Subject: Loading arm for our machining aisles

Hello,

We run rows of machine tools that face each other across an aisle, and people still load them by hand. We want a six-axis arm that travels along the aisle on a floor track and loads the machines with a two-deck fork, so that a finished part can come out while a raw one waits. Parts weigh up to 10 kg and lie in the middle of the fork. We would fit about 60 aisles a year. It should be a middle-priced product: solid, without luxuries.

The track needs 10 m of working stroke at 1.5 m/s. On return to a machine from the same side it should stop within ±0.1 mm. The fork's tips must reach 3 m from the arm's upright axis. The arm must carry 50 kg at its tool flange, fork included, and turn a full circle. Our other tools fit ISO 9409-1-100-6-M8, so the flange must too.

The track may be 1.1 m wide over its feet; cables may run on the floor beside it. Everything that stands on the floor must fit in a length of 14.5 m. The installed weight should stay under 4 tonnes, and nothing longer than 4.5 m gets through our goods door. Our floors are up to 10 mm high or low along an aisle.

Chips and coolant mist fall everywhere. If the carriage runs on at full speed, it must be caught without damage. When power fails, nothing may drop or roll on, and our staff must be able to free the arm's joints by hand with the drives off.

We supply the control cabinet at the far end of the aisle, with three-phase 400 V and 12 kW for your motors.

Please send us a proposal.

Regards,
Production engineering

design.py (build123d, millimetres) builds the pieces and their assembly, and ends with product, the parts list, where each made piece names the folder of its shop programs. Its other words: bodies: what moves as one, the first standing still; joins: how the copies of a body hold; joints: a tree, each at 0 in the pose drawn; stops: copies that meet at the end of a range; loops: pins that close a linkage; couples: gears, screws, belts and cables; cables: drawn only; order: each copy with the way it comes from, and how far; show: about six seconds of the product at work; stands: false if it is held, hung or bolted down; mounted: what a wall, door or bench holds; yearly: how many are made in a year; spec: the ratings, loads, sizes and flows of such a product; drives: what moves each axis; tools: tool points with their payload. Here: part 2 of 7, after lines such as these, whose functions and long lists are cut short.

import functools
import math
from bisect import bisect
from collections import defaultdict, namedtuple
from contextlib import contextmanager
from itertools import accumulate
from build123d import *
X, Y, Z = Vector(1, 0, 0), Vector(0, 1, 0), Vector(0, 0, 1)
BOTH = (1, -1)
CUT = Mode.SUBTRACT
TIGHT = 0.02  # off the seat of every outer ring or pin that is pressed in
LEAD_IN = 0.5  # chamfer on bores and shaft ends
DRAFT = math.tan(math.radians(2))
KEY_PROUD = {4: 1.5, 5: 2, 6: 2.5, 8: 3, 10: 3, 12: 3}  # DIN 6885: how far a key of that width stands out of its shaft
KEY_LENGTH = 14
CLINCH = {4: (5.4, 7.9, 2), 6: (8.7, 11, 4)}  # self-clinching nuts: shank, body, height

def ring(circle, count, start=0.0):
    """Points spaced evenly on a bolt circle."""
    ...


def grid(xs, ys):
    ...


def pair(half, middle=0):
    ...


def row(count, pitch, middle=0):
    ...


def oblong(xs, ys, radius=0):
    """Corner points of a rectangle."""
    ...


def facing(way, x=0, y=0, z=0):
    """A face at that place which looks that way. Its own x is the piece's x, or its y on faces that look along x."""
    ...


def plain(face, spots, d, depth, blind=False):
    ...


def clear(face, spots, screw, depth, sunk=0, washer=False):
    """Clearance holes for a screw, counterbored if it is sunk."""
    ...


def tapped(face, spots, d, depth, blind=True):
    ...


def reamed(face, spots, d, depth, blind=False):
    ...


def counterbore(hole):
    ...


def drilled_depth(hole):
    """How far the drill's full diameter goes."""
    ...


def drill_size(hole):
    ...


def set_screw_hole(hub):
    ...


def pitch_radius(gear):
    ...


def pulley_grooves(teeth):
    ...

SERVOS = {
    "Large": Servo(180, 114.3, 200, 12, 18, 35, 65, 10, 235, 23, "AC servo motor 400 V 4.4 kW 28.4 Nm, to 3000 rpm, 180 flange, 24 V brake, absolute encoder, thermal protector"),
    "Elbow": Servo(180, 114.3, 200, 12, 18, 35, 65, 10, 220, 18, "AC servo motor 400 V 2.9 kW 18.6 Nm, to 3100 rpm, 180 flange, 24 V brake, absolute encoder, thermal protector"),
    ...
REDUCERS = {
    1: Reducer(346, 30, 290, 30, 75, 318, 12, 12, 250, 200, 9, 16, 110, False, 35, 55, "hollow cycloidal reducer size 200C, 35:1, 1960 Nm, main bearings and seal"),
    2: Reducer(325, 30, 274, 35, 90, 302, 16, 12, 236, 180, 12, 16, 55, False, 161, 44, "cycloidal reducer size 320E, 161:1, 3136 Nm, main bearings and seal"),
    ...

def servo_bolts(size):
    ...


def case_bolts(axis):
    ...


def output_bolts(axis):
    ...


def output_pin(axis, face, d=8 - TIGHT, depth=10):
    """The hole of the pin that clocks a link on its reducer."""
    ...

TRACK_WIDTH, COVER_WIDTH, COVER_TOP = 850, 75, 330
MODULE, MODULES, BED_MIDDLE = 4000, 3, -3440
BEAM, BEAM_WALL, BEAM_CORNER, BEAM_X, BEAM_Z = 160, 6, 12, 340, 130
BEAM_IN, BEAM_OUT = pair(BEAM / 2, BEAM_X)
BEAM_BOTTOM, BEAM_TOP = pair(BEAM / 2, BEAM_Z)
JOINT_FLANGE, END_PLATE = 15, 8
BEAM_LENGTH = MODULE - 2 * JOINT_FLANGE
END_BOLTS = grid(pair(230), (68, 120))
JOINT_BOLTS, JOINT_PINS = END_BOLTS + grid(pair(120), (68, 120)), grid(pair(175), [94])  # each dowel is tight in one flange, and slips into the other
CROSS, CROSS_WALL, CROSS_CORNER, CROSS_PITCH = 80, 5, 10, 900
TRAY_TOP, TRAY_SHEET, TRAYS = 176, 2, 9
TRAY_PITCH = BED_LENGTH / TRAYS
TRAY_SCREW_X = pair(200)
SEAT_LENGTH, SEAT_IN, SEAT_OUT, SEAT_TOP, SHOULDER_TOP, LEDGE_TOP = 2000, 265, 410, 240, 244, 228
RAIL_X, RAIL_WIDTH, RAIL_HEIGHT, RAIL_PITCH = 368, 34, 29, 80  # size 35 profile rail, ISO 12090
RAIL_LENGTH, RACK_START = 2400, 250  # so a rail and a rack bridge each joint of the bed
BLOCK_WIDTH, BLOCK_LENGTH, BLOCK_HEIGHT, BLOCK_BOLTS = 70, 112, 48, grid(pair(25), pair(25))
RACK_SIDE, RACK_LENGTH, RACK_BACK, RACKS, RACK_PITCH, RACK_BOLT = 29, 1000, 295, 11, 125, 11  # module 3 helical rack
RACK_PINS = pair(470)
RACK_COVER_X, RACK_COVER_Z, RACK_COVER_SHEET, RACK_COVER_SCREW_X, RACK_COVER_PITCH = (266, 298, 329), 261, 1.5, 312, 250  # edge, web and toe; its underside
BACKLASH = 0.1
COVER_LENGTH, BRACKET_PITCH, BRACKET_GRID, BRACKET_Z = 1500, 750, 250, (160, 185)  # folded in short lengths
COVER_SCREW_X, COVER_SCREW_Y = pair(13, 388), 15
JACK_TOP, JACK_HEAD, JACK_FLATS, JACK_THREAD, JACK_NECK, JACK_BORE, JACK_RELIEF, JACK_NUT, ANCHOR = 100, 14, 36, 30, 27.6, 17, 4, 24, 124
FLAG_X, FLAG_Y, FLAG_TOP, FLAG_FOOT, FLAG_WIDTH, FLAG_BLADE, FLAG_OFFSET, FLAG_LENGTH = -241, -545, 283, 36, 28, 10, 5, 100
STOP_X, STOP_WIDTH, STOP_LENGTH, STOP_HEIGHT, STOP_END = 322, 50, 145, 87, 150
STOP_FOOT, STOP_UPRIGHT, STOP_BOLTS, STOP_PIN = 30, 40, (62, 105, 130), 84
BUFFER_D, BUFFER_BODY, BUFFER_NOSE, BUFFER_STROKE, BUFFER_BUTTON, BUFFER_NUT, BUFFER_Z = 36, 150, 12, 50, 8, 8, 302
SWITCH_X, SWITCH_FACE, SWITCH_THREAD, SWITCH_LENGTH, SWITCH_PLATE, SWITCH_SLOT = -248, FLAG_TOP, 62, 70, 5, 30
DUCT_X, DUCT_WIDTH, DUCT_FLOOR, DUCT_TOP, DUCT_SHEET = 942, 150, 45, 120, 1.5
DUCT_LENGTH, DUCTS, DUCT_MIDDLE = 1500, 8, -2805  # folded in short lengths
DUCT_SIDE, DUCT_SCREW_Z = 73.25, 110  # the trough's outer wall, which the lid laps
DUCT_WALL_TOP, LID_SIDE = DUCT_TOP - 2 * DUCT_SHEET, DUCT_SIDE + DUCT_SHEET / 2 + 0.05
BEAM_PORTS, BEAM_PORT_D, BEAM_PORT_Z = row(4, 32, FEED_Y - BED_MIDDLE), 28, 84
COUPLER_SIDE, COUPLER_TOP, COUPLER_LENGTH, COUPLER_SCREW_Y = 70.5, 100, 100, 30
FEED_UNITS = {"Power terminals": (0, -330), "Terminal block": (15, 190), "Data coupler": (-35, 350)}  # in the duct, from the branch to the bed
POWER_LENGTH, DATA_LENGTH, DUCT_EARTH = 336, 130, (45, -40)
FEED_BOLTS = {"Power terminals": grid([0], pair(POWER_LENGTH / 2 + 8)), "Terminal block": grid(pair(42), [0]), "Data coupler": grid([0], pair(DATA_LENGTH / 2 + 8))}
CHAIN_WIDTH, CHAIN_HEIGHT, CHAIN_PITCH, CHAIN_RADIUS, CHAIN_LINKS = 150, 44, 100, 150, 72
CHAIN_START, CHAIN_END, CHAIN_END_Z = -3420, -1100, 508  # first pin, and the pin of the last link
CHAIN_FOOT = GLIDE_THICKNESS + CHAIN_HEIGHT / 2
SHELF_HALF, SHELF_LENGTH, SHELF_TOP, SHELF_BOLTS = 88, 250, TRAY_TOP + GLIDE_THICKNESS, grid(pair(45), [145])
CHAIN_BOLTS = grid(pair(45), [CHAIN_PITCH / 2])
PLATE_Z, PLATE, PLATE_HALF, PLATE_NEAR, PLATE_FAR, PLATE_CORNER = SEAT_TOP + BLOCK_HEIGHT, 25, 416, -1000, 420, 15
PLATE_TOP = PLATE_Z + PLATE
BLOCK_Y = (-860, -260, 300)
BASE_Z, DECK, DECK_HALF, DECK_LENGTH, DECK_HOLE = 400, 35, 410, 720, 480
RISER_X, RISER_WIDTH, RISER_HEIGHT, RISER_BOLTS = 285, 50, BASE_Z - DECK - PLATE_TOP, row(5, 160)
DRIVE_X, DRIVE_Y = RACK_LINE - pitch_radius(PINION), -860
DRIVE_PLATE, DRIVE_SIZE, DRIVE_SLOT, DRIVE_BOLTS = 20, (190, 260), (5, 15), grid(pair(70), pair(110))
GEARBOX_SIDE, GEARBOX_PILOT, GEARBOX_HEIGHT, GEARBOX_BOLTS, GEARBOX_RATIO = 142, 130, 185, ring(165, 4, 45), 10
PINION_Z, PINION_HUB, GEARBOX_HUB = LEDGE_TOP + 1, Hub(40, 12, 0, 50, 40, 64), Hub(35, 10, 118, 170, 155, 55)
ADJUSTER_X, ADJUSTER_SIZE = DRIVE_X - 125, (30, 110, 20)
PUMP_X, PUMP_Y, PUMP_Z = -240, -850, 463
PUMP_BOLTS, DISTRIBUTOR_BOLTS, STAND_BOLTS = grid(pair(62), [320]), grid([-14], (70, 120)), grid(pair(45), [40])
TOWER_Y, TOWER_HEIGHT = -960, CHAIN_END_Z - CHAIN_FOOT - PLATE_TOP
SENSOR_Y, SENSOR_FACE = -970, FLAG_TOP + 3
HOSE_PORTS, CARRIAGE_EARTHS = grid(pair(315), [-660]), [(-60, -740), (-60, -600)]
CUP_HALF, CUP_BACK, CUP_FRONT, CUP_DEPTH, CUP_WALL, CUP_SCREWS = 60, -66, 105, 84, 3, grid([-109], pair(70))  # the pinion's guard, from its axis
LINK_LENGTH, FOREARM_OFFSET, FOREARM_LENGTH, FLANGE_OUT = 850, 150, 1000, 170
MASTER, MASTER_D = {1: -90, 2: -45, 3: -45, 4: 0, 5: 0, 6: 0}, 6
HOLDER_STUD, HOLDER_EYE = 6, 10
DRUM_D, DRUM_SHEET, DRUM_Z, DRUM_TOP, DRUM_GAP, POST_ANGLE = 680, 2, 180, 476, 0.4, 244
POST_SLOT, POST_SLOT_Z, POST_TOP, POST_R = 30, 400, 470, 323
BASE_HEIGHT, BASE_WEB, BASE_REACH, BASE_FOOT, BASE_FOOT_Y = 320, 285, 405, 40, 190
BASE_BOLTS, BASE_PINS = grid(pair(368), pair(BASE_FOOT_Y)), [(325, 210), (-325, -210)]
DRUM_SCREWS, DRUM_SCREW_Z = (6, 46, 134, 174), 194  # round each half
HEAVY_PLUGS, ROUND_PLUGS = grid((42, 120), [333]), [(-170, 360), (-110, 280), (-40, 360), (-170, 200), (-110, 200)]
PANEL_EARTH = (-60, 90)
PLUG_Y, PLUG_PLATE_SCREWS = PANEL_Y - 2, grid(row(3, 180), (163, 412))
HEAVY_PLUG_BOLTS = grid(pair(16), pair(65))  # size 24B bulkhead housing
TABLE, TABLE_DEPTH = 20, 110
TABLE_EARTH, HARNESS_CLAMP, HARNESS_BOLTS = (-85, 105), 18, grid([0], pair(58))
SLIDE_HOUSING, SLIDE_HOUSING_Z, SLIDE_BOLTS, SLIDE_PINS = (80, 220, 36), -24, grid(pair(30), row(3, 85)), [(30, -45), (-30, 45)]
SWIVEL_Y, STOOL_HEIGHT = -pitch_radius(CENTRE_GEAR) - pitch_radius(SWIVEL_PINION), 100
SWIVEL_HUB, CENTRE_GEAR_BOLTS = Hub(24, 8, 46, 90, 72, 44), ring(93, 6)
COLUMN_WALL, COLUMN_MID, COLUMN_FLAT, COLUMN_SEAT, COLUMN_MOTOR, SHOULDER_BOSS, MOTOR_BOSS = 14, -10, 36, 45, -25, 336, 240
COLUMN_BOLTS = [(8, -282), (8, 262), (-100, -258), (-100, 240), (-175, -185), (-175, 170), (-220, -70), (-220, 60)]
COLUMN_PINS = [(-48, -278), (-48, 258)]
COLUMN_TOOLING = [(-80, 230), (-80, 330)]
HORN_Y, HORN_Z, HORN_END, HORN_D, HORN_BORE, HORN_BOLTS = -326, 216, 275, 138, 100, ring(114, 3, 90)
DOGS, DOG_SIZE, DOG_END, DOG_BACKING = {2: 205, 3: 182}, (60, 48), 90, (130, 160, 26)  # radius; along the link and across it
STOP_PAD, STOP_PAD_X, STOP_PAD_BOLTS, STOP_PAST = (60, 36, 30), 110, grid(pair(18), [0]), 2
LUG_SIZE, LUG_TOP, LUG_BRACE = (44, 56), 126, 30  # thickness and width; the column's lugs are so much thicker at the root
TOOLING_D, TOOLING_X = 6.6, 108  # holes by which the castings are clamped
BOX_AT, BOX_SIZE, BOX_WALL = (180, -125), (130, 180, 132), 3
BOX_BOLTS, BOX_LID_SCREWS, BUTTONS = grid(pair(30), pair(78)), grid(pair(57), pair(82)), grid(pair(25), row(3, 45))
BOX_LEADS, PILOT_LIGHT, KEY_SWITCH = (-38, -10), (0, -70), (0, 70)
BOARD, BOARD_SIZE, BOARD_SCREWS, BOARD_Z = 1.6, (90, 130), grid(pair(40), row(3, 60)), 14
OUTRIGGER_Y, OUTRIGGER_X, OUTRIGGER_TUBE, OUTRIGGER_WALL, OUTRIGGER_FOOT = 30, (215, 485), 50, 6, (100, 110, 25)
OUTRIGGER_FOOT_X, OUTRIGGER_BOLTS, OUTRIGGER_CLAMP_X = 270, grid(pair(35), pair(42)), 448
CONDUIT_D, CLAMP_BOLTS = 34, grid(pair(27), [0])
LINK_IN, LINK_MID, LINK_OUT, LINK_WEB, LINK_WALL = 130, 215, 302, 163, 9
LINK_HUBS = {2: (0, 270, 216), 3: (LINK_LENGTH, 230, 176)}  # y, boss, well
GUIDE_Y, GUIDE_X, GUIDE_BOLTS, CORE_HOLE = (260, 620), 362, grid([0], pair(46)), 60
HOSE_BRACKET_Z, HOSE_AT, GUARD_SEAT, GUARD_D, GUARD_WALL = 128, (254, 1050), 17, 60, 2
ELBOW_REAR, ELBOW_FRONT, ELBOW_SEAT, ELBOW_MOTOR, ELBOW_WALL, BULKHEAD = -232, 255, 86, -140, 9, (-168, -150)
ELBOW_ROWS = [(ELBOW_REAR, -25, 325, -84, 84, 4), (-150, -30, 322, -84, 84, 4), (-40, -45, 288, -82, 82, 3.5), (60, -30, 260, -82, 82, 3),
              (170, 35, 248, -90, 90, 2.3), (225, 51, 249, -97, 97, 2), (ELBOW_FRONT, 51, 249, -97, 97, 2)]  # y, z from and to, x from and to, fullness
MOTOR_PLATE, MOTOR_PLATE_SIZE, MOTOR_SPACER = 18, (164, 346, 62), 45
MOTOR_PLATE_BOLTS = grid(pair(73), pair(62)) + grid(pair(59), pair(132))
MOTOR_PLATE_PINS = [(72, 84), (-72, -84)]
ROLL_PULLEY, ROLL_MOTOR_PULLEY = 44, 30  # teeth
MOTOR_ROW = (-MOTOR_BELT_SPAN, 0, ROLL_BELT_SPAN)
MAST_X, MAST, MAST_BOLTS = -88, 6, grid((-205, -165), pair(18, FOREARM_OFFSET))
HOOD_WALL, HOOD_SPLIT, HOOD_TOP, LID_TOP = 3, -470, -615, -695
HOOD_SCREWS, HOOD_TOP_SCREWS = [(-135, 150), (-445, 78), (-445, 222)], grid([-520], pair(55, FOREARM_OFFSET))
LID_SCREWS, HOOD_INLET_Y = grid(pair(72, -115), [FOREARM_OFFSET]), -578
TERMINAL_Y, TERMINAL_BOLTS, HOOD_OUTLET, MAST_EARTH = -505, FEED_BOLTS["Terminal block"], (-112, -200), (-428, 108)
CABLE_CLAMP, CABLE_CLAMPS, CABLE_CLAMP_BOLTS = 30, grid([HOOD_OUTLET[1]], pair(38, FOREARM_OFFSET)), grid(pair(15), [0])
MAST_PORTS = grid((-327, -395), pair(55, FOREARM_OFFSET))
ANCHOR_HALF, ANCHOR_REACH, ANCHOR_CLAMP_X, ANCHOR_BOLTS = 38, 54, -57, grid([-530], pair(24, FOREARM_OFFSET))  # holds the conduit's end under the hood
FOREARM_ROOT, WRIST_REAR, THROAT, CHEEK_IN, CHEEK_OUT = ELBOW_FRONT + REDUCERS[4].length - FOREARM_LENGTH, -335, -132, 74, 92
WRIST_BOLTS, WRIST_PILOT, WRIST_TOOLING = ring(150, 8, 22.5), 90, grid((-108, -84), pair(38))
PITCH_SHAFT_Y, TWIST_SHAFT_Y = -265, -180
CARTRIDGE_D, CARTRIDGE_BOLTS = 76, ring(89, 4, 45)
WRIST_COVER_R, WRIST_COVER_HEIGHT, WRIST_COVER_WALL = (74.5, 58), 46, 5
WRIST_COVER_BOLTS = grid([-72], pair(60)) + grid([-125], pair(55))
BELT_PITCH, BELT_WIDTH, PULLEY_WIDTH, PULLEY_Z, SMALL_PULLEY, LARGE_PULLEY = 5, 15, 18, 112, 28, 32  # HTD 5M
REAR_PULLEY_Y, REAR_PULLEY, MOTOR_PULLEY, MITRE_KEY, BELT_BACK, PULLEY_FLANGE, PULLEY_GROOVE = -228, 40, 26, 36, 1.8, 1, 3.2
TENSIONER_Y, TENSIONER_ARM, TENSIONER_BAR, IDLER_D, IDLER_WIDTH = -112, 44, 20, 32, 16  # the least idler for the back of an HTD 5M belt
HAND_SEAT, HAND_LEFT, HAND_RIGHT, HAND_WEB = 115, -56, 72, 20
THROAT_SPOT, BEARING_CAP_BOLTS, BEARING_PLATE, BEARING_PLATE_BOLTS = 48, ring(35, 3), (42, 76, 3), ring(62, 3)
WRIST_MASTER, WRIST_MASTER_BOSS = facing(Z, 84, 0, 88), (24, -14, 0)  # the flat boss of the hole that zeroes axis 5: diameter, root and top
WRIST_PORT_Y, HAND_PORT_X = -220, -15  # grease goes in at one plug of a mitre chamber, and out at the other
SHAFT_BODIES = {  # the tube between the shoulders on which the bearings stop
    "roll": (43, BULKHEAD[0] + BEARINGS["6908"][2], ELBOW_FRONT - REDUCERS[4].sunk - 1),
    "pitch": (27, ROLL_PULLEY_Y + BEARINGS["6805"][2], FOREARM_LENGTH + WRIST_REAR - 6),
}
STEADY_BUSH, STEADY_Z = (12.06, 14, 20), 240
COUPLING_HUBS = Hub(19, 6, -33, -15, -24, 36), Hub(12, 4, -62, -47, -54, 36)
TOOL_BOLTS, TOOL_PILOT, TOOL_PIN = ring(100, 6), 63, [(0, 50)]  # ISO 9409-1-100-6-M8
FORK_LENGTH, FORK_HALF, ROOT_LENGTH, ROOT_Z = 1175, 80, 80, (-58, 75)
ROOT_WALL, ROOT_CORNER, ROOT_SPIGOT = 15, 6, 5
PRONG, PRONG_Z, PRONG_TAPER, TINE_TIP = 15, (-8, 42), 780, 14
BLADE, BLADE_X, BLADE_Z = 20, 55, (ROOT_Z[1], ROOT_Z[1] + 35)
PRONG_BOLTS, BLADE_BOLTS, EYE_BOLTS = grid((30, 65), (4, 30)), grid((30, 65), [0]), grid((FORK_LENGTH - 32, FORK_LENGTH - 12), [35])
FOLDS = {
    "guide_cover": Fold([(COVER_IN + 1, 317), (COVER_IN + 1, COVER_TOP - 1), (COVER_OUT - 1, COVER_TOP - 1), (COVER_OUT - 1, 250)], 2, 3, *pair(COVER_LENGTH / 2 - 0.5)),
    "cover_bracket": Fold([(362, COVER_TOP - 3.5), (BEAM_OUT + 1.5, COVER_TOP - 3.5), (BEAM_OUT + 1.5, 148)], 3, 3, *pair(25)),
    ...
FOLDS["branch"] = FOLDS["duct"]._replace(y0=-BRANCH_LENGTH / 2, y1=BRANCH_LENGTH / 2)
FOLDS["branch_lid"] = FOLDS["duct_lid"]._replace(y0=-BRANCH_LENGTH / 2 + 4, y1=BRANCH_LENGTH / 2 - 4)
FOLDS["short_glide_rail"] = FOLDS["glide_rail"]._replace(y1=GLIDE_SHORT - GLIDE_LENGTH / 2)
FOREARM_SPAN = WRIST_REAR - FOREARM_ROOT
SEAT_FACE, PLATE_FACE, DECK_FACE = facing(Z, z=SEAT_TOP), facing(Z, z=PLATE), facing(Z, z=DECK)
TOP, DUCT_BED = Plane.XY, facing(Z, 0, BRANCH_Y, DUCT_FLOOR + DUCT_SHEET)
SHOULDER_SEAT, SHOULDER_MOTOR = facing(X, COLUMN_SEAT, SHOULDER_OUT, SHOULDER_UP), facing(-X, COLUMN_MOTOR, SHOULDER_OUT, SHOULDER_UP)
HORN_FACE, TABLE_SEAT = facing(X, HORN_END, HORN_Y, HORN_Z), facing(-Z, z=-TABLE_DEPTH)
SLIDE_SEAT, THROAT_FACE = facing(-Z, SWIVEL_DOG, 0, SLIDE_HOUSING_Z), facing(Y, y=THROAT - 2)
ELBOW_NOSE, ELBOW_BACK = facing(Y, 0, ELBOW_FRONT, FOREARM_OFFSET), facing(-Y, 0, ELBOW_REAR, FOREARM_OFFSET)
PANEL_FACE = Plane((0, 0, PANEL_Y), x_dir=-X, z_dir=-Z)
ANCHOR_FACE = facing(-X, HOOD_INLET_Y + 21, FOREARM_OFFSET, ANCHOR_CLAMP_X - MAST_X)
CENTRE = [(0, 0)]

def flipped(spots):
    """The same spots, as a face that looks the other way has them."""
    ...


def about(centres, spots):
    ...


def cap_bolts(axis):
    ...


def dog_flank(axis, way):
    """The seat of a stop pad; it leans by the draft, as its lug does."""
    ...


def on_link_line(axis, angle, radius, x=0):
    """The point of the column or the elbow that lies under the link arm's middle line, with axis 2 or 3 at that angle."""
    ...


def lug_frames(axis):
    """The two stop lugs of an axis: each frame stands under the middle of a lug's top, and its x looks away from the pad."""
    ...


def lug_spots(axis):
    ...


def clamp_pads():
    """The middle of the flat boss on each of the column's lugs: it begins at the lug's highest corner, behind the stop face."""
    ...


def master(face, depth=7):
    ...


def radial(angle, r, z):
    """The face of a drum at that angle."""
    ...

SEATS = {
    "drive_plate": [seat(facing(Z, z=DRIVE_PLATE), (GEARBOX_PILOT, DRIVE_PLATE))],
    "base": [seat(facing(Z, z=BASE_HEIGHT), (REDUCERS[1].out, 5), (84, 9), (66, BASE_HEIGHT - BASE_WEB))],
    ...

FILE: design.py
RIMS = {  # the faces whose outer edges are chamfered
    "end_plate": [facing(Z, z=END_PLATE), facing(-Z)],
    "deck": [DECK_FACE, facing(-Z)],
    "turntable": [TOP, TABLE_SEAT],
    "link_arm": [facing(X, LINK_OUT), facing(-X, LINK_IN)],
    "elbow": [facing(X, ELBOW_SEAT), facing(-X, ELBOW_MOTOR)],  # the roll reducer covers its nose, and the motor plate its back
}
STOP_SPOTS, STOP_PIN_SPOTS = (grid([STOP_X], [way * (SEAT_LENGTH / 2 - STOP_END + y) for way in BOTH for y in ys]) for ys in (STOP_BOLTS, [STOP_PIN]))
RACK_PIN_GRID = [(RACK_START + (k + 0.5) * RACK_LENGTH + y) % SEAT_LENGTH - SEAT_LENGTH / 2 for k, y in grid(range(SEAT_LENGTH // RACK_LENGTH), RACK_PINS)]
BEAM_GRID = row(MODULE // BRACKET_GRID - 1, BRACKET_GRID) + list(pair(MODULE / 2 - 2 * COVER_SCREW_Y))
COVER_GRID = [y + dy for y in row(COVER_LENGTH // BRACKET_PITCH + 1, BRACKET_PITCH) for dy in pair(COVER_SCREW_Y) if abs(y + dy) < COVER_LENGTH / 2]
HOLES = {
    "beam": {"brackets": tapped(facing(X, BEAM / 2, z=-BEAM_Z), grid(BEAM_GRID, BRACKET_Z), 6, BEAM_WALL, False),
             "cable ports": [h for way in BOTH for h in plain(facing(X * way, way * BEAM / 2, z=BEAM_PORT_Z - BEAM_Z), grid(BEAM_PORTS, [0]), BEAM_PORT_D, BEAM_WALL)]},
    "cross_member": {"tray": tapped(facing(Z, z=CROSS / 2), grid(TRAY_SCREW_X, [0]), 5, CROSS_WALL, False)},
    "joint_flange": {"bolts": clear(facing(Z, z=JOINT_FLANGE), JOINT_BOLTS, 16, JOINT_FLANGE), "vents": plain(facing(Z, z=JOINT_FLANGE), grid(pair(BEAM_X), [BEAM_Z]), 60, JOINT_FLANGE),
                     "pins": [h for spot, d in zip(JOINT_PINS, (16 - TIGHT, 16)) for h in reamed(facing(Z, z=JOINT_FLANGE), [spot], d, JOINT_FLANGE)]},
    "end_plate": {"bolts": clear(facing(Z, z=END_PLATE), END_BOLTS, 16, END_PLATE),
                  "shelf": tapped(facing(Z, z=END_PLATE), SHELF_BOLTS, 6, END_PLATE, False)},
    "rail_seat": {"rail": tapped(SEAT_FACE, grid([RAIL_X], row(SEAT_LENGTH // RAIL_PITCH, RAIL_PITCH)), 8, 17),
                  "rack": tapped(facing(Z, z=LEDGE_TOP), grid([RACK_BACK - RACK_BOLT], row(SEAT_LENGTH // RACK_PITCH, RACK_PITCH)), 8, LEDGE_TOP - BEAM_TOP, False),
                  "end stop": tapped(SEAT_FACE, STOP_SPOTS, 12, SEAT_TOP - BEAM_TOP, False),
                  "stop pins": reamed(SEAT_FACE, STOP_PIN_SPOTS, 12 - TIGHT, SEAT_TOP - BEAM_TOP),
                  "rack cover": tapped(SEAT_FACE, grid([RACK_COVER_SCREW_X], row(SEAT_LENGTH // RACK_COVER_PITCH, RACK_COVER_PITCH)), 5, 9),
                  "pins": reamed(facing(Z, z=LEDGE_TOP), grid([RACK_BACK - RACK_BOLT], RACK_PIN_GRID), 8 - TIGHT, LEDGE_TOP - BEAM_TOP)},
    "rack_cover": {"screws": clear(SEAT_FACE.offset(RACK_COVER_SHEET), grid([RACK_COVER_SCREW_X], row(RACK_LENGTH // RACK_COVER_PITCH, RACK_COVER_PITCH)), 5, RACK_COVER_SHEET)},
    "rail": {"bolts": [h._replace(sunk=12) for h in clear(facing(Z, z=RAIL_HEIGHT), grid([0], row(RAIL_LENGTH // RAIL_PITCH, RAIL_PITCH)), 8, RAIL_HEIGHT)]},
    "guide_block": {"plate": tapped(facing(Z, z=BLOCK_HEIGHT), BLOCK_BOLTS, 8, 12)},
    "rack": {"bolts": clear(facing(Z, z=RACK_SIDE), grid([-RACK_BOLT], row(RACK_LENGTH // RACK_PITCH, RACK_PITCH)), 8, RACK_SIDE, 9),
             "pins": reamed(facing(Z, z=RACK_SIDE), grid([-RACK_BOLT], RACK_PINS), 8, RACK_SIDE)},
    "foot": {"jack": tapped(facing(Z, z=BEAM_BOTTOM + 10), CENTRE, JACK_THREAD, 10, False)},
    "guide_cover": {"screws": clear(facing(Z, z=COVER_TOP), grid(COVER_SCREW_X, COVER_GRID), 3, 2)},
    "cover_bracket": {"cover": tapped(facing(Z, z=COVER_TOP - 2), grid(COVER_SCREW_X, pair(COVER_SCREW_Y)), 3, 3, False),
                      "screws": clear(facing(X, BEAM_OUT + 3), grid([0], BRACKET_Z), 6, 3)},
    "tray": {"screws": clear(facing(Z, z=TRAY_TOP), grid(TRAY_SCREW_X, pair(CROSS_PITCH / 2)), 5, TRAY_SHEET),
             "flag": clear(facing(-Z, z=TRAY_TOP - TRAY_SHEET), flipped(grid([FLAG_X + FLAG_OFFSET], pair(30, FLAG_Y))), 6, TRAY_SHEET)},
    "station_flag": {"tray": tapped(facing(-Z), grid([FLAG_OFFSET], pair(30)), 6, 12)},
    "end_stop": {"bolts": clear(facing(Z, z=STOP_FOOT), grid([0], STOP_BOLTS), 12, STOP_FOOT), "pin": reamed(facing(Z, z=STOP_FOOT), [(0, STOP_PIN)], 12, STOP_FOOT),
                 "buffer": tapped(facing(-Y, z=BUFFER_Z - SEAT_TOP), CENTRE, BUFFER_D, STOP_UPRIGHT, False)},
    "switch_plate": {"switch": plain(facing(Z, z=SWITCH_PLATE), CENTRE, 18.5, SWITCH_PLATE)},
    "chain_shelf": {"screws": clear(facing(X, 4), SHELF_BOLTS, 6, 4)},
    "duct": {"lid": [h for way in BOTH for h in plain(facing(X * way, way * DUCT_SIDE, z=DUCT_SCREW_Z), CENTRE, 3.2, DUCT_SHEET)]},
    "duct_ends": {"couplers": clear(facing(Z, z=DUCT_FLOOR + DUCT_SHEET), grid([0], pair(DUCT_LENGTH / 2 - COUPLER_SCREW_Y)), 6, DUCT_SHEET)},
    "duct_coupler": {"screws": clear(facing(Z, z=DUCT_FLOOR + 2 * DUCT_SHEET), grid([0], pair(COUPLER_SCREW_Y)), 6, DUCT_SHEET)},
    "duct_lid": {"screws": [h for way in BOTH for h in clear(facing(X * way, way * (LID_SIDE + DUCT_SHEET / 2), z=DUCT_SCREW_Z), CENTRE, 4, DUCT_SHEET)]},
    "duct_tee": {"terminals": [h for name, spot in FEED_UNITS.items() for h in clear(DUCT_BED, about([spot], FEED_BOLTS[name]), 5, DUCT_SHEET)],
                 "earth": clear(DUCT_BED, [DUCT_EARTH], 6, DUCT_SHEET)},
    "duct_foot": {"anchors": clear(facing(Z, z=3), grid(pair(92), [0]), 8, 3)},
    "carriage_plate": {"blocks": clear(PLATE_FACE, about(grid(pair(RAIL_X), BLOCK_Y), BLOCK_BOLTS), 8, PLATE, 10),
                       "hoses": plain(PLATE_FACE, HOSE_PORTS, BEAM_PORT_D, PLATE), "earth": tapped(PLATE_FACE, CARRIAGE_EARTHS, 6, 12),
                       "guard": clear(PLATE_FACE, about([(DRIVE_X, DRIVE_Y)], CUP_SCREWS), 4, PLATE), "tooling": plain(PLATE_FACE, grid(pair(RISER_X), pair(240)), TOOLING_D, PLATE),
                       "risers": tapped(PLATE_FACE, grid(pair(RISER_X), RISER_BOLTS), 16, PLATE, False),
                       "drive": tapped(PLATE_FACE, about([(DRIVE_X, DRIVE_Y)], DRIVE_BOLTS), 12, PLATE, False),
                       "adjuster": tapped(PLATE_FACE, grid([ADJUSTER_X], pair(42, DRIVE_Y)), 8, PLATE, False),
                       "stands": tapped(PLATE_FACE, about([(PUMP_X, PUMP_Y), (0, TOWER_Y)], STAND_BOLTS), 8, PLATE, False),
                       "sensor": tapped(PLATE_FACE, [(FLAG_X, SENSOR_Y)], 18, PLATE, False)},
    "riser": {"bolts": clear(facing(Z, z=RISER_HEIGHT), grid([0], RISER_BOLTS), 16, RISER_HEIGHT)},
    "deck": {"bolts": clear(DECK_FACE, grid(pair(RISER_X), RISER_BOLTS), 16, DECK, 17), "arm": tapped(DECK_FACE, BASE_BOLTS, 20, DECK, False),
             "pins": reamed(DECK_FACE, BASE_PINS, 16 - TIGHT, DECK)},
    "drive_plate": {"gearbox": clear(facing(-Z), GEARBOX_BOLTS, 10, DRIVE_PLATE, 11), "pull": tapped(facing(-X, -DRIVE_SIZE[0] / 2, z=10), [(16, 0)], 8, 20),
                    "tooling": plain(facing(Z, z=DRIVE_PLATE), grid(pair(25), pair(112)), TOOLING_D, DRIVE_PLATE)},
    "adjuster": {"bolts": clear(facing(Z, z=20), grid([0], pair(42)), 8, 20), "pull": clear(facing(-X, -15, z=10), [(16, 0)], 8, 30),
                 "push": tapped(facing(-X, -15, z=10), [(-16, 0)], 8, 30, False)},
    "pinion_guard": {"screws": plain(TOP, CUP_SCREWS, 3.3, 15)},
    "gearbox": {"plate": tapped(facing(-Z), GEARBOX_BOLTS, 10, 15, False), "motor": tapped(facing(Z, z=GEARBOX_HEIGHT), servo_bolts("Large"), 12, 15, False)},
    "gearbox_shaft": {"end": tapped(facing(-Z, z=PINION_Z + 1 - PLATE_TOP - DRIVE_PLATE), CENTRE, 12, 24)},
    "pump_stand": {"bolts": clear(facing(Z, z=6), [(y, x) for x, y in STAND_BOLTS], 8, 6),
                   "pump": tapped(facing(-X), [(-x, -z) for x, z in PUMP_BOLTS + DISTRIBUTOR_BOLTS], 6, 6, False)},
    "pump": {"bolts": clear(facing(-Y, y=-4), PUMP_BOLTS, 6, 4)},
    "distributor": {"bolts": clear(facing(-Y, y=-20), DISTRIBUTOR_BOLTS, 6, 20, 1)},
    "chain_tower": {"bolts": clear(facing(Z, z=6), [(y, x) for x, y in STAND_BOLTS], 8, 6),
                    "chain": clear(facing(-Z, z=TOWER_HEIGHT - 6), [(CHAIN_END + y - TOWER_Y, x) for x, y in CHAIN_BOLTS], 6, 6)},
    "base": {"bolts": clear(facing(Z, z=BASE_FOOT), BASE_BOLTS, 20, BASE_FOOT, 2), "pins": reamed(facing(-Z), flipped(BASE_PINS), 16, 22, True),
             "reducer": clear(facing(-Z, z=BASE_WEB), output_bolts(1), 16, 30, 2), "pin": output_pin(1, facing(Z, z=BASE_HEIGHT - 5)),
             "master": master(facing(Z, *ring(2 * POST_R, 1, POST_ANGLE)[0], POST_TOP)),
             "drum": [h for a, half in grid(DRUM_SCREWS, (0, 180)) for h in tapped(radial(a + half, DRUM_D / 2 - DRUM_SHEET, DRUM_SCREW_Z), CENTRE, 6, 20, False)]},
    "drum": {"screws": [h for a in DRUM_SCREWS for h in clear(radial(a, DRUM_D / 2, DRUM_SCREW_Z), CENTRE, 6, 3)]},
    "connector_panel": {"plate": plain(PANEL_FACE, PLUG_PLATE_SCREWS, 3.4, 2), "earth": plain(PANEL_FACE, [PANEL_EARTH], CLINCH[6][0], 2)},
    "plug_plate": {"heavy plugs": plain(facing(Z, z=2), about(HEAVY_PLUGS, HEAVY_PLUG_BOLTS), CLINCH[4][0], 2), "round plugs": plain(facing(Z, z=2), ROUND_PLUGS, 20.2, 2),
                   "screws": clear(facing(Z, z=2), PLUG_PLATE_SCREWS, 4, 2)},
    "heavy_socket": {"screws": clear(facing(Z, z=4), HEAVY_PLUG_BOLTS, 4, 4)},
    "turntable": {"reducer": tapped(TABLE_SEAT, case_bolts(1), 12, 28), "column": clear(facing(-Z, z=-TABLE), flipped(COLUMN_BOLTS), 16, TABLE, 1, washer=True),
                  "stop": tapped(SLIDE_SEAT, flipped(SLIDE_BOLTS), 8, 16), "stop pins": reamed(SLIDE_SEAT, flipped(SLIDE_PINS), 8 - TIGHT, 10, True),
                  "master": reamed(TOP, ring(2 * POST_R, 1, POST_ANGLE - MASTER[1]), MASTER_D, TABLE),
                  "pins": reamed(TOP, COLUMN_PINS, 12 - TIGHT, TABLE), "grease": tapped(radial(90, 180, -68), CENTRE, 10, 44, False),
                  "motor": [h for spot in servo_bolts("Swivel") for h in tapped(facing(Z, y=SWIVEL_Y), [spot], 8, 22, blind=spot[1] < 0)],
                  "earth": tapped(TOP, [TABLE_EARTH], 6, 12), "harness": tapped(TOP, HARNESS_BOLTS, 6, 12),
                  "box": tapped(TOP, about([BOX_AT], BOX_BOLTS), 6, 12), "outrigger": tapped(TOP, about([(OUTRIGGER_FOOT_X, OUTRIGGER_Y)], OUTRIGGER_BOLTS), 8, -SLIDE_HOUSING_Z, False)},
    "stop_housing": {"bolts": clear(facing(-Z, z=-SLIDE_HOUSING[2]), flipped(SLIDE_BOLTS), 8, SLIDE_HOUSING[2]), "pins": reamed(TOP, SLIDE_PINS, 8, 11, True)},
    "harness_clamp": {"bolts": clear(facing(Z, z=6), HARNESS_BOLTS, 6, 6)},
    "centre_gear": {"bolts": clear(facing(Z, z=-45), CENTRE_GEAR_BOLTS, 6, 10)},
    "motor_stool": {"bolts": clear(facing(Z, z=STOOL_HEIGHT), servo_bolts("Swivel"), 8, STOOL_HEIGHT), "grease": tapped(radial(180, 84, SWIVEL_HUB.screw_z), CENTRE, 10, 30, False)},
    "column": {"turntable": tapped(facing(-Z), flipped(COLUMN_BOLTS), 16, 34, False), "pins": reamed(facing(-Z), flipped(COLUMN_PINS), 12, 16, True),
               "reducer": tapped(SHOULDER_SEAT, case_bolts(2), 12, 28), "motor": tapped(SHOULDER_MOTOR, servo_bolts("Large"), 12, 20),
               "cap": tapped(HORN_FACE, HORN_BOLTS, 5, 12), "master": master(facing(X, *on_link_line(2, MASTER[2], GUIDE_Y[0], COLUMN_FLAT))),
               "side tooling": plain(facing(-X, -258), flipped(COLUMN_TOOLING), 10, 34),
               "grease": tapped(SHOULDER_MOTOR, grid([0], pair(106)), 10, 30, False),
               "tooling": [h for y, z in clamp_pads() for h in plain(facing(Z, TOOLING_X, y, z + 40), CENTRE, TOOLING_D, 80)]},
    "horn_cap": {"screws": clear(facing(Z, z=52), HORN_BOLTS, 5, 52, 46)},
    "brake_box": {"bolts": plain(facing(Z, z=BOX_WALL), BOX_BOLTS, 9.4, BOX_WALL), "lid": plain(facing(Z, z=BOX_SIZE[2]), BOX_LID_SCREWS, 3.3, 14),
                  "board": plain(facing(Z, z=BOARD_Z), BOARD_SCREWS, 2.3, 10), "leads": plain(facing(Y, y=BOX_SIZE[1] / 2, z=50), grid(BOX_LEADS, [0]), 16.4, BOX_WALL)},
    "brake_box_lid": {"screws": clear(facing(Z, z=3), BOX_LID_SCREWS, 4, 3), "buttons": plain(facing(Z, z=3), BUTTONS, 16.4, 3),
                      "light": plain(facing(Z, z=3), [PILOT_LIGHT], 16.4, 3), "key": plain(facing(Z, z=3), [KEY_SWITCH], 16.4, 3)},
    "brake_board": {"screws": plain(facing(Z, z=BOARD), BOARD_SCREWS, 3.2, BOARD)},
    "outrigger_foot": {"bolts": clear(facing(Z, z=OUTRIGGER_FOOT[2]), OUTRIGGER_BOLTS, 8, OUTRIGGER_FOOT[2])},
    "outrigger": {"clamp": tapped(facing(-Z, OUTRIGGER_CLAMP_X, 0, -OUTRIGGER_TUBE / 2), CLAMP_BOLTS, 6, OUTRIGGER_WALL, False)},
    "conduit_clamp": {"bolts": clear(facing(Z, z=42), CLAMP_BOLTS, 6, 42, 8)},
    "link_arm": {**{f"axis {axis}": clear(facing(X, LINK_WEB, y), output_bolts(axis), REDUCERS[axis].out_bolt, LINK_WEB - LINK_IN - 5, 2) for axis, (y, _, _) in LINK_HUBS.items()},
                 "caps": [h for axis, (y, _, _) in LINK_HUBS.items() for h in tapped(facing(X, LINK_OUT, y), cap_bolts(axis), 6, 12)],
                 "guides": tapped(facing(X, LINK_OUT), about(grid(GUIDE_Y, [0]), GUIDE_BOLTS), 8, 16, False),
                 "dogs": [h for axis, way in grid(DOGS, BOTH) for h in tapped(dog_flank(axis, way), STOP_PAD_BOLTS, 6, 12)],
                 "pins": [h for axis, (y, _, _) in LINK_HUBS.items() for h in output_pin(axis, facing(-X, LINK_IN + 5, y))],
                 "master": reamed(facing(-X, LINK_IN), grid(GUIDE_Y, [0]), MASTER_D, DOG_BACKING[2]),  # the pin goes in through the core hole under a hose guide
                 "tooling": plain(facing(-X, LINK_IN), grid(GUIDE_Y, pair(20)), TOOLING_D, DOG_BACKING[2])},
    "stop_pad": {"screws": clear(facing(Z, z=STOP_PAD[2]), STOP_PAD_BOLTS, 6, STOP_PAD[2], STOP_PAD[2] - 5)},
    "shoulder_cap": {"screws": clear(facing(Z, z=3), cap_bolts(2), 6, 3)},
    "elbow_cap": {"screws": clear(facing(Z, z=3), cap_bolts(3), 6, 3)},
    "hose_guide": {"bolts": clear(facing(Z, z=130), GUIDE_BOLTS, 8, 130, 122)},
    "hose_bracket": {"screws": clear(facing(X, LINK_OUT + 8, LINK_LENGTH), [s for s in cap_bolts(3) if s[0] > 0], 6, 5),
                     "conduit": plain(facing(Z, z=HOSE_BRACKET_Z + 2.5), [HOSE_AT], 44, 5)},
    "elbow": {"reducer": tapped(facing(X, ELBOW_SEAT), case_bolts(3), 12, 28), "motor": tapped(facing(-X, ELBOW_MOTOR), servo_bolts("Elbow"), 12, 22, False),
              "roll reducer": tapped(ELBOW_NOSE, case_bolts(4), 8, 19), "motor plate": tapped(ELBOW_BACK, MOTOR_PLATE_BOLTS, 6, 15),
              "mast": tapped(facing(-X, MAST_X), flipped(MAST_BOLTS), 6, 12),
              "grease": [h for way in (Y.rotate(Axis.X, a) for a in (210, 300)) for h in tapped(facing(way, 27).offset(148), CENTRE, 10, 36)],
              "plate pins": reamed(ELBOW_BACK, MOTOR_PLATE_PINS, 8 - TIGHT, 10, True),
              "master": master(facing(X, *on_link_line(3, MASTER[3], LINK_LENGTH - GUIDE_Y[1], 85)), 10) + master(facing(Z, 0, ELBOW_FRONT - 12, ELBOW_ROWS[-1][2])),
              "tooling": plain(facing(X, LUG_TOP), lug_spots(3), 10, 100) + plain(facing(-X, -85), flipped(lug_spots(3)), 10, 106),
              "cross tooling": [h for y, z in lug_spots(3) for h in plain(facing(Y, TOOLING_X, y + 35, z), CENTRE, TOOLING_D, 70)]},
    "motor_plate": {"bolts": clear(facing(Z, z=MOTOR_PLATE), MOTOR_PLATE_BOLTS, 6, MOTOR_PLATE), "pins": reamed(facing(Z, z=MOTOR_PLATE), MOTOR_PLATE_PINS, 8, MOTOR_PLATE),
                    "motors": tapped(facing(Z, z=MOTOR_PLATE), about(grid([0], MOTOR_ROW), servo_bolts("Wrist")), 8, MOTOR_PLATE, False)},
    "roll_pulley": {"grooves": plain(facing(-Z), pulley_grooves(ROLL_PULLEY), PULLEY_GROOVE, PULLEY_WIDTH)},
    "motor_spacer": {"bolts": clear(facing(Z, z=MOTOR_SPACER), servo_bolts("Wrist"), 8, MOTOR_SPACER),
                     "key": tapped(facing(-Y, 0, -SERVOS["Wrist"].side / 2, MOTOR_SPACER + COUPLING_HUBS[0].screw_z), CENTRE, 10, 11, False)},
    "mast": {"bolts": clear(facing(-Z), flipped(MAST_BOLTS), 6, MAST), "ports": plain(facing(-Z), flipped(MAST_PORTS), BEAM_PORT_D, MAST),
             "earth and anchor": tapped(facing(-Z), flipped([MAST_EARTH, *ANCHOR_BOLTS]), 6, MAST, False),
             "hood and terminals": tapped(facing(-Z), flipped(HOOD_SCREWS + HOOD_TOP_SCREWS + about([(TERMINAL_Y, FOREARM_OFFSET)], TERMINAL_BOLTS) + about(CABLE_CLAMPS, CABLE_CLAMP_BOLTS)),
                                          5, MAST, False)},
    "conduit_anchor": {"bolts": clear(facing(Z, z=4), ANCHOR_BOLTS, 6, 4), "clamp": tapped(ANCHOR_FACE, CLAMP_BOLTS, 6, 4, False)},
    "cable_clamp": {"screws": clear(facing(Z, z=CABLE_CLAMP), CABLE_CLAMP_BOLTS, 5, CABLE_CLAMP)},
    "lower_hood": {"screws": clear(facing(-X, MAST_X - MAST - 150), flipped(HOOD_SCREWS), 5, 150, 144), "outlets": plain(facing(Z, z=2 * FOREARM_OFFSET), [HOOD_OUTLET], 22, 2 * FOREARM_OFFSET)},
    "upper_hood": {"screws": clear(facing(-X, MAST_X - MAST - 150), flipped(HOOD_TOP_SCREWS), 5, 150, 144), "lid": plain(facing(-Y, y=HOOD_TOP), LID_SCREWS, 3.3, 10),
                   "inlet": plain(facing(X, 20, HOOD_INLET_Y, FOREARM_OFFSET), CENTRE, CONDUIT_D + 2, 35)},
    "hood_lid": {"screws": clear(facing(-Y, y=LID_TOP), LID_SCREWS, 4, HOOD_TOP - LID_TOP, HOOD_TOP - LID_TOP - 3)},
    **{name: {"screws": clear(facing(Z, z=6), spots, 5, 6)} for name, spots in FEED_BOLTS.items()},
    "pitch_shaft": {"resin": plain(facing(X, SHAFT_BODIES["pitch"][0] / 2, z=STEADY_Z), CENTRE, 2, 7)},
    "forearm": {"reducer": tapped(facing(-Z), output_bolts(4), 10, 22), "pin": output_pin(4, facing(-Z)), "bolts": clear(facing(-Z, z=FOREARM_SPAN - 16), WRIST_BOLTS, 8, 16),
                "plate": tapped(facing(Z, z=FOREARM_SPAN + 6), BEARING_PLATE_BOLTS, 5, 11), "master": master(radial(270, 78, 14))},
    "bearing_plate": {"screws": clear(facing(Z, z=BEARING_PLATE[2]), BEARING_PLATE_BOLTS, 5, BEARING_PLATE[2])},
    "bearing_cap": {"screws": clear(facing(Z, z=6), BEARING_CAP_BOLTS, 4, 6)},

    "wrist_housing": {"forearm": tapped(facing(-Y, y=WRIST_REAR), WRIST_BOLTS, 8, 19), "reducer": tapped(facing(-X, -CHEEK_OUT), case_bolts(5), 6, 18, False),
                      "cartridges": [h for way, y in ((-1, PITCH_SHAFT_Y), (1, TWIST_SHAFT_Y), (1, 0)) for h in tapped(facing(X * way, way * CHEEK_OUT, y), CARTRIDGE_BOLTS, 5, 10)],
                      "covers": [h for way in BOTH for h in tapped(facing(X * way, way * CHEEK_OUT), WRIST_COVER_BOLTS, 5, 10)],
                      "tensioners": [h for way in BOTH for h in tapped(facing(X * way, way * CHEEK_OUT, TENSIONER_Y), CENTRE, 8, CHEEK_OUT - CHEEK_IN, False)],
                      "cap": tapped(THROAT_FACE, BEARING_CAP_BOLTS, 4, 12, False), "master": master(WRIST_MASTER, 12),
                      "grease": [h for way in BOTH for h in tapped(facing(Z * way, 0, WRIST_PORT_Y, way * 80), CENTRE, 10, 12, False)],
                      "tooling": [h for way in BOTH for h in plain(facing(X * way, way * CHEEK_OUT), WRIST_TOOLING, TOOLING_D, CHEEK_OUT - CHEEK_IN)],
                      "tooling seats": [h for way in BOTH for h in plain(facing(X * way, way * CHEEK_OUT), WRIST_TOOLING, 18, 5, True)]},
    "tensioner_arm": {"pivot": clear(facing(Z, z=TENSIONER_BAR), CENTRE, 8, TENSIONER_BAR), "idler": tapped(facing(Z, TENSIONER_ARM, 0, TENSIONER_BAR), CENTRE, 8, TENSIONER_BAR, False)},
    "cartridge": {"bolts": clear(facing(Z, z=100), CARTRIDGE_BOLTS, 5, 8)},
    "wrist_cover": {"screws": clear(facing(Z, z=WRIST_COVER_HEIGHT), WRIST_COVER_BOLTS, 5, WRIST_COVER_HEIGHT, 14)},
    "hand": {"pitch reducer": tapped(facing(-X, HAND_LEFT + 3), output_bolts(5), 8, HAND_WEB, False), "reducer": tapped(facing(Y, y=HAND_SEAT), case_bolts(6), 6, 15),
             "pin": output_pin(5, Plane((HAND_LEFT + 3, 0, 0), x_dir=-Y, z_dir=-X)), "master": master(facing(Z, 45, 0, 54)) + master(facing(-Z, 0, HAND_SEAT - 10, -69)),
             "grease": [h for way in BOTH for h in tapped(facing(Z * way, HAND_PORT_X, 0, way * 54), CENTRE, 10, 15, False)]},
    "tool_flange": {"bolts": clear(facing(Z, z=-6), output_bolts(6), 8, 14, 8.5), "tool": tapped(TOP, TOOL_BOLTS, 8, 13), "pin": reamed(TOP, flipped(TOOL_PIN), 8, 10, True),
                    "reducer pin": output_pin(6, facing(-Z, z=-20)), "master": master(radial(90, 62.5, -10))},
    "fork_root": {"bolts": clear(facing(Y, y=ROOT_WALL), TOOL_BOLTS, 8, ROOT_WALL), "pin": reamed(facing(Y, y=ROOT_WALL), flipped(TOOL_PIN), 8, ROOT_WALL),
                  "prongs": tapped(facing(X, FORK_HALF), PRONG_BOLTS, 8, ROOT_WALL, False) + tapped(facing(-X, -FORK_HALF), flipped(PRONG_BOLTS), 8, ROOT_WALL, False),
                  "blade": tapped(facing(Z, z=ROOT_Z[1]), grid(pair(BLADE_X), [y for y, _ in BLADE_BOLTS]), 8, 22, False)},
    "prong": {"bolts": clear(facing(Z, z=PRONG), PRONG_BOLTS, 8, PRONG), "eye": tapped(facing(Z, z=PRONG), EYE_BOLTS, 4, PRONG, False)},
    "blade": {"bolts": clear(facing(Y, 0, BLADE_Z[1], BLADE / 2), BLADE_BOLTS, 8, BLADE_Z[1] - BLADE_Z[0])},
    "photo_eye": {"screws": clear(facing(Z, z=16), EYE_BOLTS, 4, 16)},
}
for axis, unit in REDUCERS.items():
    HOLES[f"reducer_{axis}"] = {"bolts": clear(facing(-Z) if axis == 5 else facing(Z, z=unit.flange), case_bolts(axis), unit.bolt, unit.flange)}
    HOLES[f"output_{axis}"] = {"bolts": clear(facing(-Z, z=-unit.sunk), output_bolts(axis), unit.out_bolt, unit.sunk + unit.length, unit.out_bolt + 2) if unit.through
                               else tapped(facing(Z, z=unit.length), output_bolts(axis), unit.out_bolt, 2 * unit.out_bolt),
                               "pin": output_pin(axis, facing(Z, z=unit.length), 8, 11)}
LEAD_HOLDERS = {  # the faces on which they stand; the lead runs along each one's x
    "elbow": [facing(-X, -86, -20, 170), facing(-X, -97, ELBOW_FRONT - 12, FOREARM_OFFSET)],
    "forearm": [radial(90, 85, FOREARM_SPAN - 8)],
    "wrist_cover": [facing(Z, -90, 0, WRIST_COVER_HEIGHT)],
    "hand": [Plane((0, HAND_SEAT - 12, 0), x_dir=Y, z_dir=-X - Z).offset(69)],
    "prong": [facing(Z, x, 35, PRONG) for x in row(4, 320, 600)],
}
for name, faces in LEAD_HOLDERS.items():
    HOLES[name]["holders"] = [h for face in faces for h in tapped(face, CENTRE, 5, *{"wrist_cover": (WRIST_COVER_WALL, False)}.get(name, (HOLDER_STUD + 1, True)))]
HOLES["input_1"] = {"gear": tapped(facing(-Z, z=-55), CENTRE_GEAR_BOLTS, 6, 14)}
for size, unit in SERVOS.items():
    HOLES[size] = {"bolts": clear(facing(Z, z=unit.flange), servo_bolts(size), unit.bolt, unit.flange)}
FEED_TRAY_Y = row(TRAYS, TRAY_PITCH, BED_MIDDLE)[TRAYS // 2]
HOLES["feed_tray"] = {**HOLES["tray"], "chain": clear(facing(-Z, z=TRAY_TOP - TRAY_SHEET), [(x, FEED_TRAY_Y + y - CHAIN_START) for x, y in CHAIN_BOLTS], 6, TRAY_SHEET)}
CHAIN_INSERTS = {way: tapped(facing(Z * way, 0, CHAIN_PITCH / 2, way * CHAIN_FOOT), [(x, 0) for x, _ in CHAIN_BOLTS], 6, 7, False) for way in BOTH}


def holes_of(piece):
    return [hole for group in HOLES.get(piece, {}).values() for hole in group]


# ================================================================ features
def outline(points, on=Plane.XY):
    """A sketch through corner points (x, y), or (x, y, radius) where the corner is rounded."""
    corners = [p[:2] for p in points]
    if sum(a[0] * b[1] - a[1] * b[0] for a, b in zip(corners, corners[1:] + corners[:1])) < 0:
        corners.reverse()
    with BuildSketch(on) as sketch:
        Polygon(*corners, align=None)
        for x, y, radius in (p for p in points if len(p) == 3):
            fillet(sketch.vertices().sort_by_distance((x, y, 0))[0], radius)
    return sketch.sketch


def hexagon(flats):
    return ring(flats / math.cos(math.radians(30)), 6)


def pad(points, z0, z1, on=Plane.XY, mode=Mode.ADD):
    """Extrudes an outline from z0 to z1 over a face."""
    return extrude(outline(points, on.offset(z0)), z1 - z0, dir=on.z_dir, mode=mode)


def drafted(*levels, on=Plane.XY, mode=Mode.ADD):
    """Joins outlines, each given with its height over a face, by straight flanks."""
    return loft([outline(points, on.offset(z)) for points, z in levels], ruled=True, mode=mode)


def spun(profile, on=Plane.XY, mode=Mode.ADD):
    """Revolves a half section (r, z) about the normal of a face."""
    return revolve(outline(profile, Plane(on.origin, x_dir=on.x_dir, z_dir=-on.y_dir)), Axis(on.origin, on.z_dir), mode=mode)


def boss(d, z0, z1, on=Plane.XY, mode=Mode.ADD, spots=CENTRE):
    """Extrudes circles from z0 to z1 over a face."""
    with BuildSketch(on.offset(z0)) as sketch:
        with Locations(*spots):
            Circle(d / 2)
    return extrude(sketch.sketch, z1 - z0, dir=on.z_dir, mode=mode)


def cast_boss(d, root, top, on=Plane.XY, mode=Mode.ADD):
    """A boss that is d across at its top and widens toward its root by the draft."""
    return spun([(0, root), (d / 2 + abs(top - root) * DRAFT, root), (d / 2, top), (0, top)], on, mode)


def stop_lugs(axis, root, brace=0):
    thick, wide = (size / 2 for size in LUG_SIZE)
    for frame in lug_frames(axis):
        drafted(*[(oblong((-thick - e, thick + e + more), pair(wide + e), 5), x) for x, e, more in ((root, (LUG_TOP - root) * DRAFT, brace), (LUG_TOP, 0, 0))], on=frame)


def revolved(profile, at, along):
    face = Face(Wire.make_polygon([(r, 0, z) for r, z in profile]))
    return Solid.revolve(face, 360, Axis.Z).moved(Plane(at, z_dir=along).location)


def drill(holes):
    """Cuts holes: threads at their major diameter, blind ones with the drill's point."""
    tools = []
    for hole in holes:
        r, core, deep = hole.d / 2, (drill_size(hole) if hole.kind == "tapped" else hole.d) / 2, drilled_depth(hole)
        mouth = [(counterbore(hole) / 2, 0), (counterbore(hole) / 2, hole.sunk), (r, hole.sunk)] if hole.sunk else [(r, 0)]
        under = [(core, hole.depth), (core, deep)] if deep > hole.depth else []
        tools.append(revolved([(0, 0), *mouth, (r, hole.depth), *under, (0, deep + 0.6 * core * hole.blind)], hole.at, hole.along))
    add(tools, mode=CUT)


def machine(piece):
    """Cuts the piece's bores, each with its lead-in, and its holes."""
    for bore in SEATS.get(piece, []):
        profile, top = [(0, 0), (bore.steps[0][0] / 2 + LEAD_IN, 0)], LEAD_IN
        for d, depth in bore.steps:
            profile += [(d / 2, top), (d / 2, depth)]
            top = depth
        add(revolved([*profile, (0, top)], bore.at, bore.along), mode=CUT)
    if piece in HOLES:
        drill(holes_of(piece))


def faces_on(part, face):
    """The flat faces of a part that lie in that face."""
    return [f for f in part.faces().filter_by(GeomType.PLANE) if f.normal_at().dot(face.z_dir) > 0.99 and abs(face.to_local_coords(f.center()).Z) < 0.01]


def rims(part, piece):
    return [edge for face in RIMS[piece] for flat in faces_on(part, face) for edge in flat.outer_wire().edges()]


def fold(piece):
    """Extrudes the section of a folded sheet along y."""
    sheet = FOLDS[piece]
    points = [Vector(p) for p in sheet.line]
    ways = [(b - a).normalized() for a, b in zip(points, points[1:])]
    sides = []
    for side in BOTH:
        edge = []
        for p, u, v in zip(points, ways[:1] + ways, ways + ways[-1:]):
            q, turn = p + Z.cross(u + v) * (side * sheet.t / 2 / (1 + u.dot(v))), u.cross(v).Z * side
            edge.append((q.X, q.Y, sheet.r + sheet.t * (turn < 0)) if turn else (q.X, q.Y))
        sides += edge[::side]
    pad(sides, -sheet.y1, -sheet.y0, Plane.XZ)


def square_tube(side, wall, corner, ends, on):
    pad(oblong(pair(side / 2), pair(side / 2), corner), *ends, on)
    pad(oblong(pair(side / 2 - wall), pair(side / 2 - wall), corner - wall), *ends, on, CUT)


def keyway_top(hub):
    return hub.bore / 2 + KEY_PROUD[hub.key] + 0.3


def keyway(hub, screw=True):
    pad(oblong((0, keyway_top(hub)), pair(hub.key / 2)), hub.z0, hub.z1, mode=CUT)
    if screw:
        drill(set_screw_hole(hub))


def key(shaft, width, z, length=KEY_LENGTH, mode=Mode.ADD):
    """A round-ended key on the +x side of a shaft along z, or its seat."""
    with BuildSketch(Plane((shaft / 2 + KEY_PROUD[width], 0, z), x_dir=Z, z_dir=X)) as sketch:
        SlotOverall(length, width)
    extrude(sketch.sketch, -min(width, 8), mode=mode)


def tooth_gap(module, teeth, helix=0.0):
    """Corner points of the gap between two involute teeth of 20 degrees, about +x."""
    lean = math.cos(math.radians(helix))
    r, angle = module * teeth / 2 / lean, math.atan(math.tan(math.radians(20)) / lean)
    flank = []
    for height in (-1.25, -0.8, -0.4, 0, 0.4, 0.8, 1.25):
        radius = r + height * module
        here = math.acos(min(1, r * math.cos(angle) / radius))
        half = math.pi / 2 / teeth + BACKLASH / 2 / r - (math.tan(angle) - angle) + (math.tan(here) - here)
        flank.append((radius * math.cos(half), radius * math.sin(half)))
    return flipped(flank) + flank[::-1]


def gap_face(points):
    """A tooth gap with curved flanks."""
    left, right = points[:len(points) // 2], points[len(points) // 2:]
    return Face(Wire([Edge.make_spline(left), Edge.make_line(left[-1], right[0]), Edge.make_spline(right), Edge.make_line(right[-1], left[0])]))


def cut_teeth(gear):
    """Cuts the gaps of a spur or helical gear; one lies on +x in the middle of the face."""
    width = gear.z1 - gear.z0 + 2
    twist = math.degrees(width * math.tan(math.radians(gear.helix)) / pitch_radius(gear))
    face = gap_face([Vector(x, y, gear.z0 - 1) for x, y in tooth_gap(gear.module, gear.teeth, gear.helix)]).rotate(Axis.Z, -twist / 2)
    gap = Solid.extrude_linear_with_rotation(face, (0, 0, gear.z0 - 1), Z * width, twist) if twist else Solid.extrude(face, Z * width)
    add(Compound([gap.rotate(Axis.Z, 360 * k / gear.teeth) for k in range(gear.teeth)]), clean=False, mode=CUT)


def section(place, along, u0, u1, v0, v1, n, mid, half):
    """A full oval, u0 to u1 across at v = mid and v0 to v1 high, whose halves lean in by the draft. n: 2 an ellipse, 6 nearly square."""
    u, wide, edges = (u0 + u1) / 2, (u1 - u0) / 2, []
    for high in (v0 - mid, v1 - mid)[:2 - half]:
        lean = min(DRAFT * abs(high), 0.6 * wide)
        turns = [k * math.pi / 400 for k in range(401)]
        rise = [math.sin(t) ** (2 / n) if 0 < k < 400 else 0 for k, t in enumerate(turns)]
        fine = [place(along, u + (wide - lean * r) * math.copysign(abs(math.cos(t)) ** (2 / n), math.cos(t)), mid + high * r) for t, r in zip(turns, rise)]
        run = [0, *accumulate((b - a).length for a, b in zip(fine, fine[1:]))]
        spots = [(bisect(run, s := run[-1] * k / 12) - 1, s) for k in range(1, 12)]
        points = [fine[0], *(fine[i] + (fine[i + 1] - fine[i]) * ((s - run[i]) / (run[i + 1] - run[i])) for i, s in spots), fine[-1]]
        ways = [place(0, -lean, way * high).normalized() * (run[-1] / 12) for way in BOTH]
        edges.append(Edge.make_spline(points, ways, parameters=list(range(13)), scale=False))
    return Wire(edges + [Edge.make_line(place(along, u0, mid), place(along, u1, mid))] * half)


def even(rows, count):
    """Rows at even steps, on curves that pass through the given ones and never overshoot them."""
    steps = [math.hypot(b[0] - a[0], max(abs(v - u) for u, v in zip(a[1:5], b[1:5]))) for a, b in zip(rows, rows[1:])]
    rates = [[(v - u) / h for u, v in zip(a, b)] for a, b, h in zip(rows, rows[1:], steps)]
    slopes = [rates[0], *([2 * p * q / (p + q) if p * q > 0 else 0 for p, q in zip(a, b)] for a, b in zip(rates, rates[1:])), rates[-1]]
    out = []
    for i in range(count):
        s, k = i * sum(steps) / (count - 1), 0
        while k < len(steps) - 1 and s > steps[k]:
            s, k = s - steps[k], k + 1
        t, h = s / steps[k], steps[k]
        out.append([(1 + 2 * t) * (1 - t) ** 2 * a + t * (1 - t) ** 2 * h * p + t * t * (3 - 2 * t) * b + t * t * (t - 1) * h * q
                    for a, b, p, q in zip(rows[k], rows[k + 1], slopes[k], slopes[k + 1])])
    return out


def skin(rows, axes, mid=0, n=4, half=False):
    """A smooth solid through rows (along, across from and to, high from and to, fullness); axes names those three directions."""
    def place(*sizes):
        return Vector(*(sizes[axes.index(name)] for name in "xyz"))
    rows = even([(*r, n)[:6] for r in rows], min(3 * len(rows), 32))
    return Solid.make_loft([section(place, *r, mid, half) for r in rows])


def barrel_ends(rows, mid):
    """The rows with both ends closed round, as the barrels of joints whose axes run the high way."""
    ends = []
    for (along, u0, u1, v0, v1), way in ((rows[0], 1), (rows[-1], -1)):
        shares = [(f, 1 - 1.3 * (1 - f) ** 4) for f in (0.12, 0.2, 0.3, 0.4, 0.5, 0.6, 0.7, 0.8, 0.87, 0.93, 0.97, 0.99, 1)]
        ends.append([(along + way * u1 * (1 - math.sqrt(1 - f * f)), u0 * f, u1 * f, mid + (v0 - mid) * g, mid + (v1 - mid) * g) for f, g in shares][::way])
    return ends[0] + rows[1:-1] + ends[1]


def inset(rows, wall):
    return [(r[0], r[1] + wall, r[2] - wall, r[3] + wall, r[4] - wall, *r[5:]) for r in rows]


def two_circles(first, second, span, on=Plane.XY):
    """A sketch round two circles of those radii: the first at the origin, the second at x = span."""
    s = (first - second) / span
    c, way = math.sqrt(1 - s * s), math.copysign(1, span)
    with BuildSketch(on) as sketch:
        with BuildLine():
            near = ThreePointArc((first * s, first * c), (-way * first, 0), (first * s, -first * c))
            far = ThreePointArc((span + second * s, -second * c), (span + way * second, 0), (span + second * s, second * c))
            Line(near @ 1, far @ 0)
            Line(far @ 1, near @ 0)
        make_face()
    return sketch.sketch


# ================================================================ bed
def make_beam():
    with BuildPart() as piece:
        square_tube(BEAM, BEAM_WALL, BEAM_CORNER, pair(BEAM_LENGTH / 2), Plane.XZ)
        machine("beam")
    return piece.part


def make_cross_member():
    with BuildPart() as piece:
        square_tube(CROSS, CROSS_WALL, CROSS_CORNER, pair(BEAM_IN), Plane.YZ)
        machine("cross_member")
    return piece.part
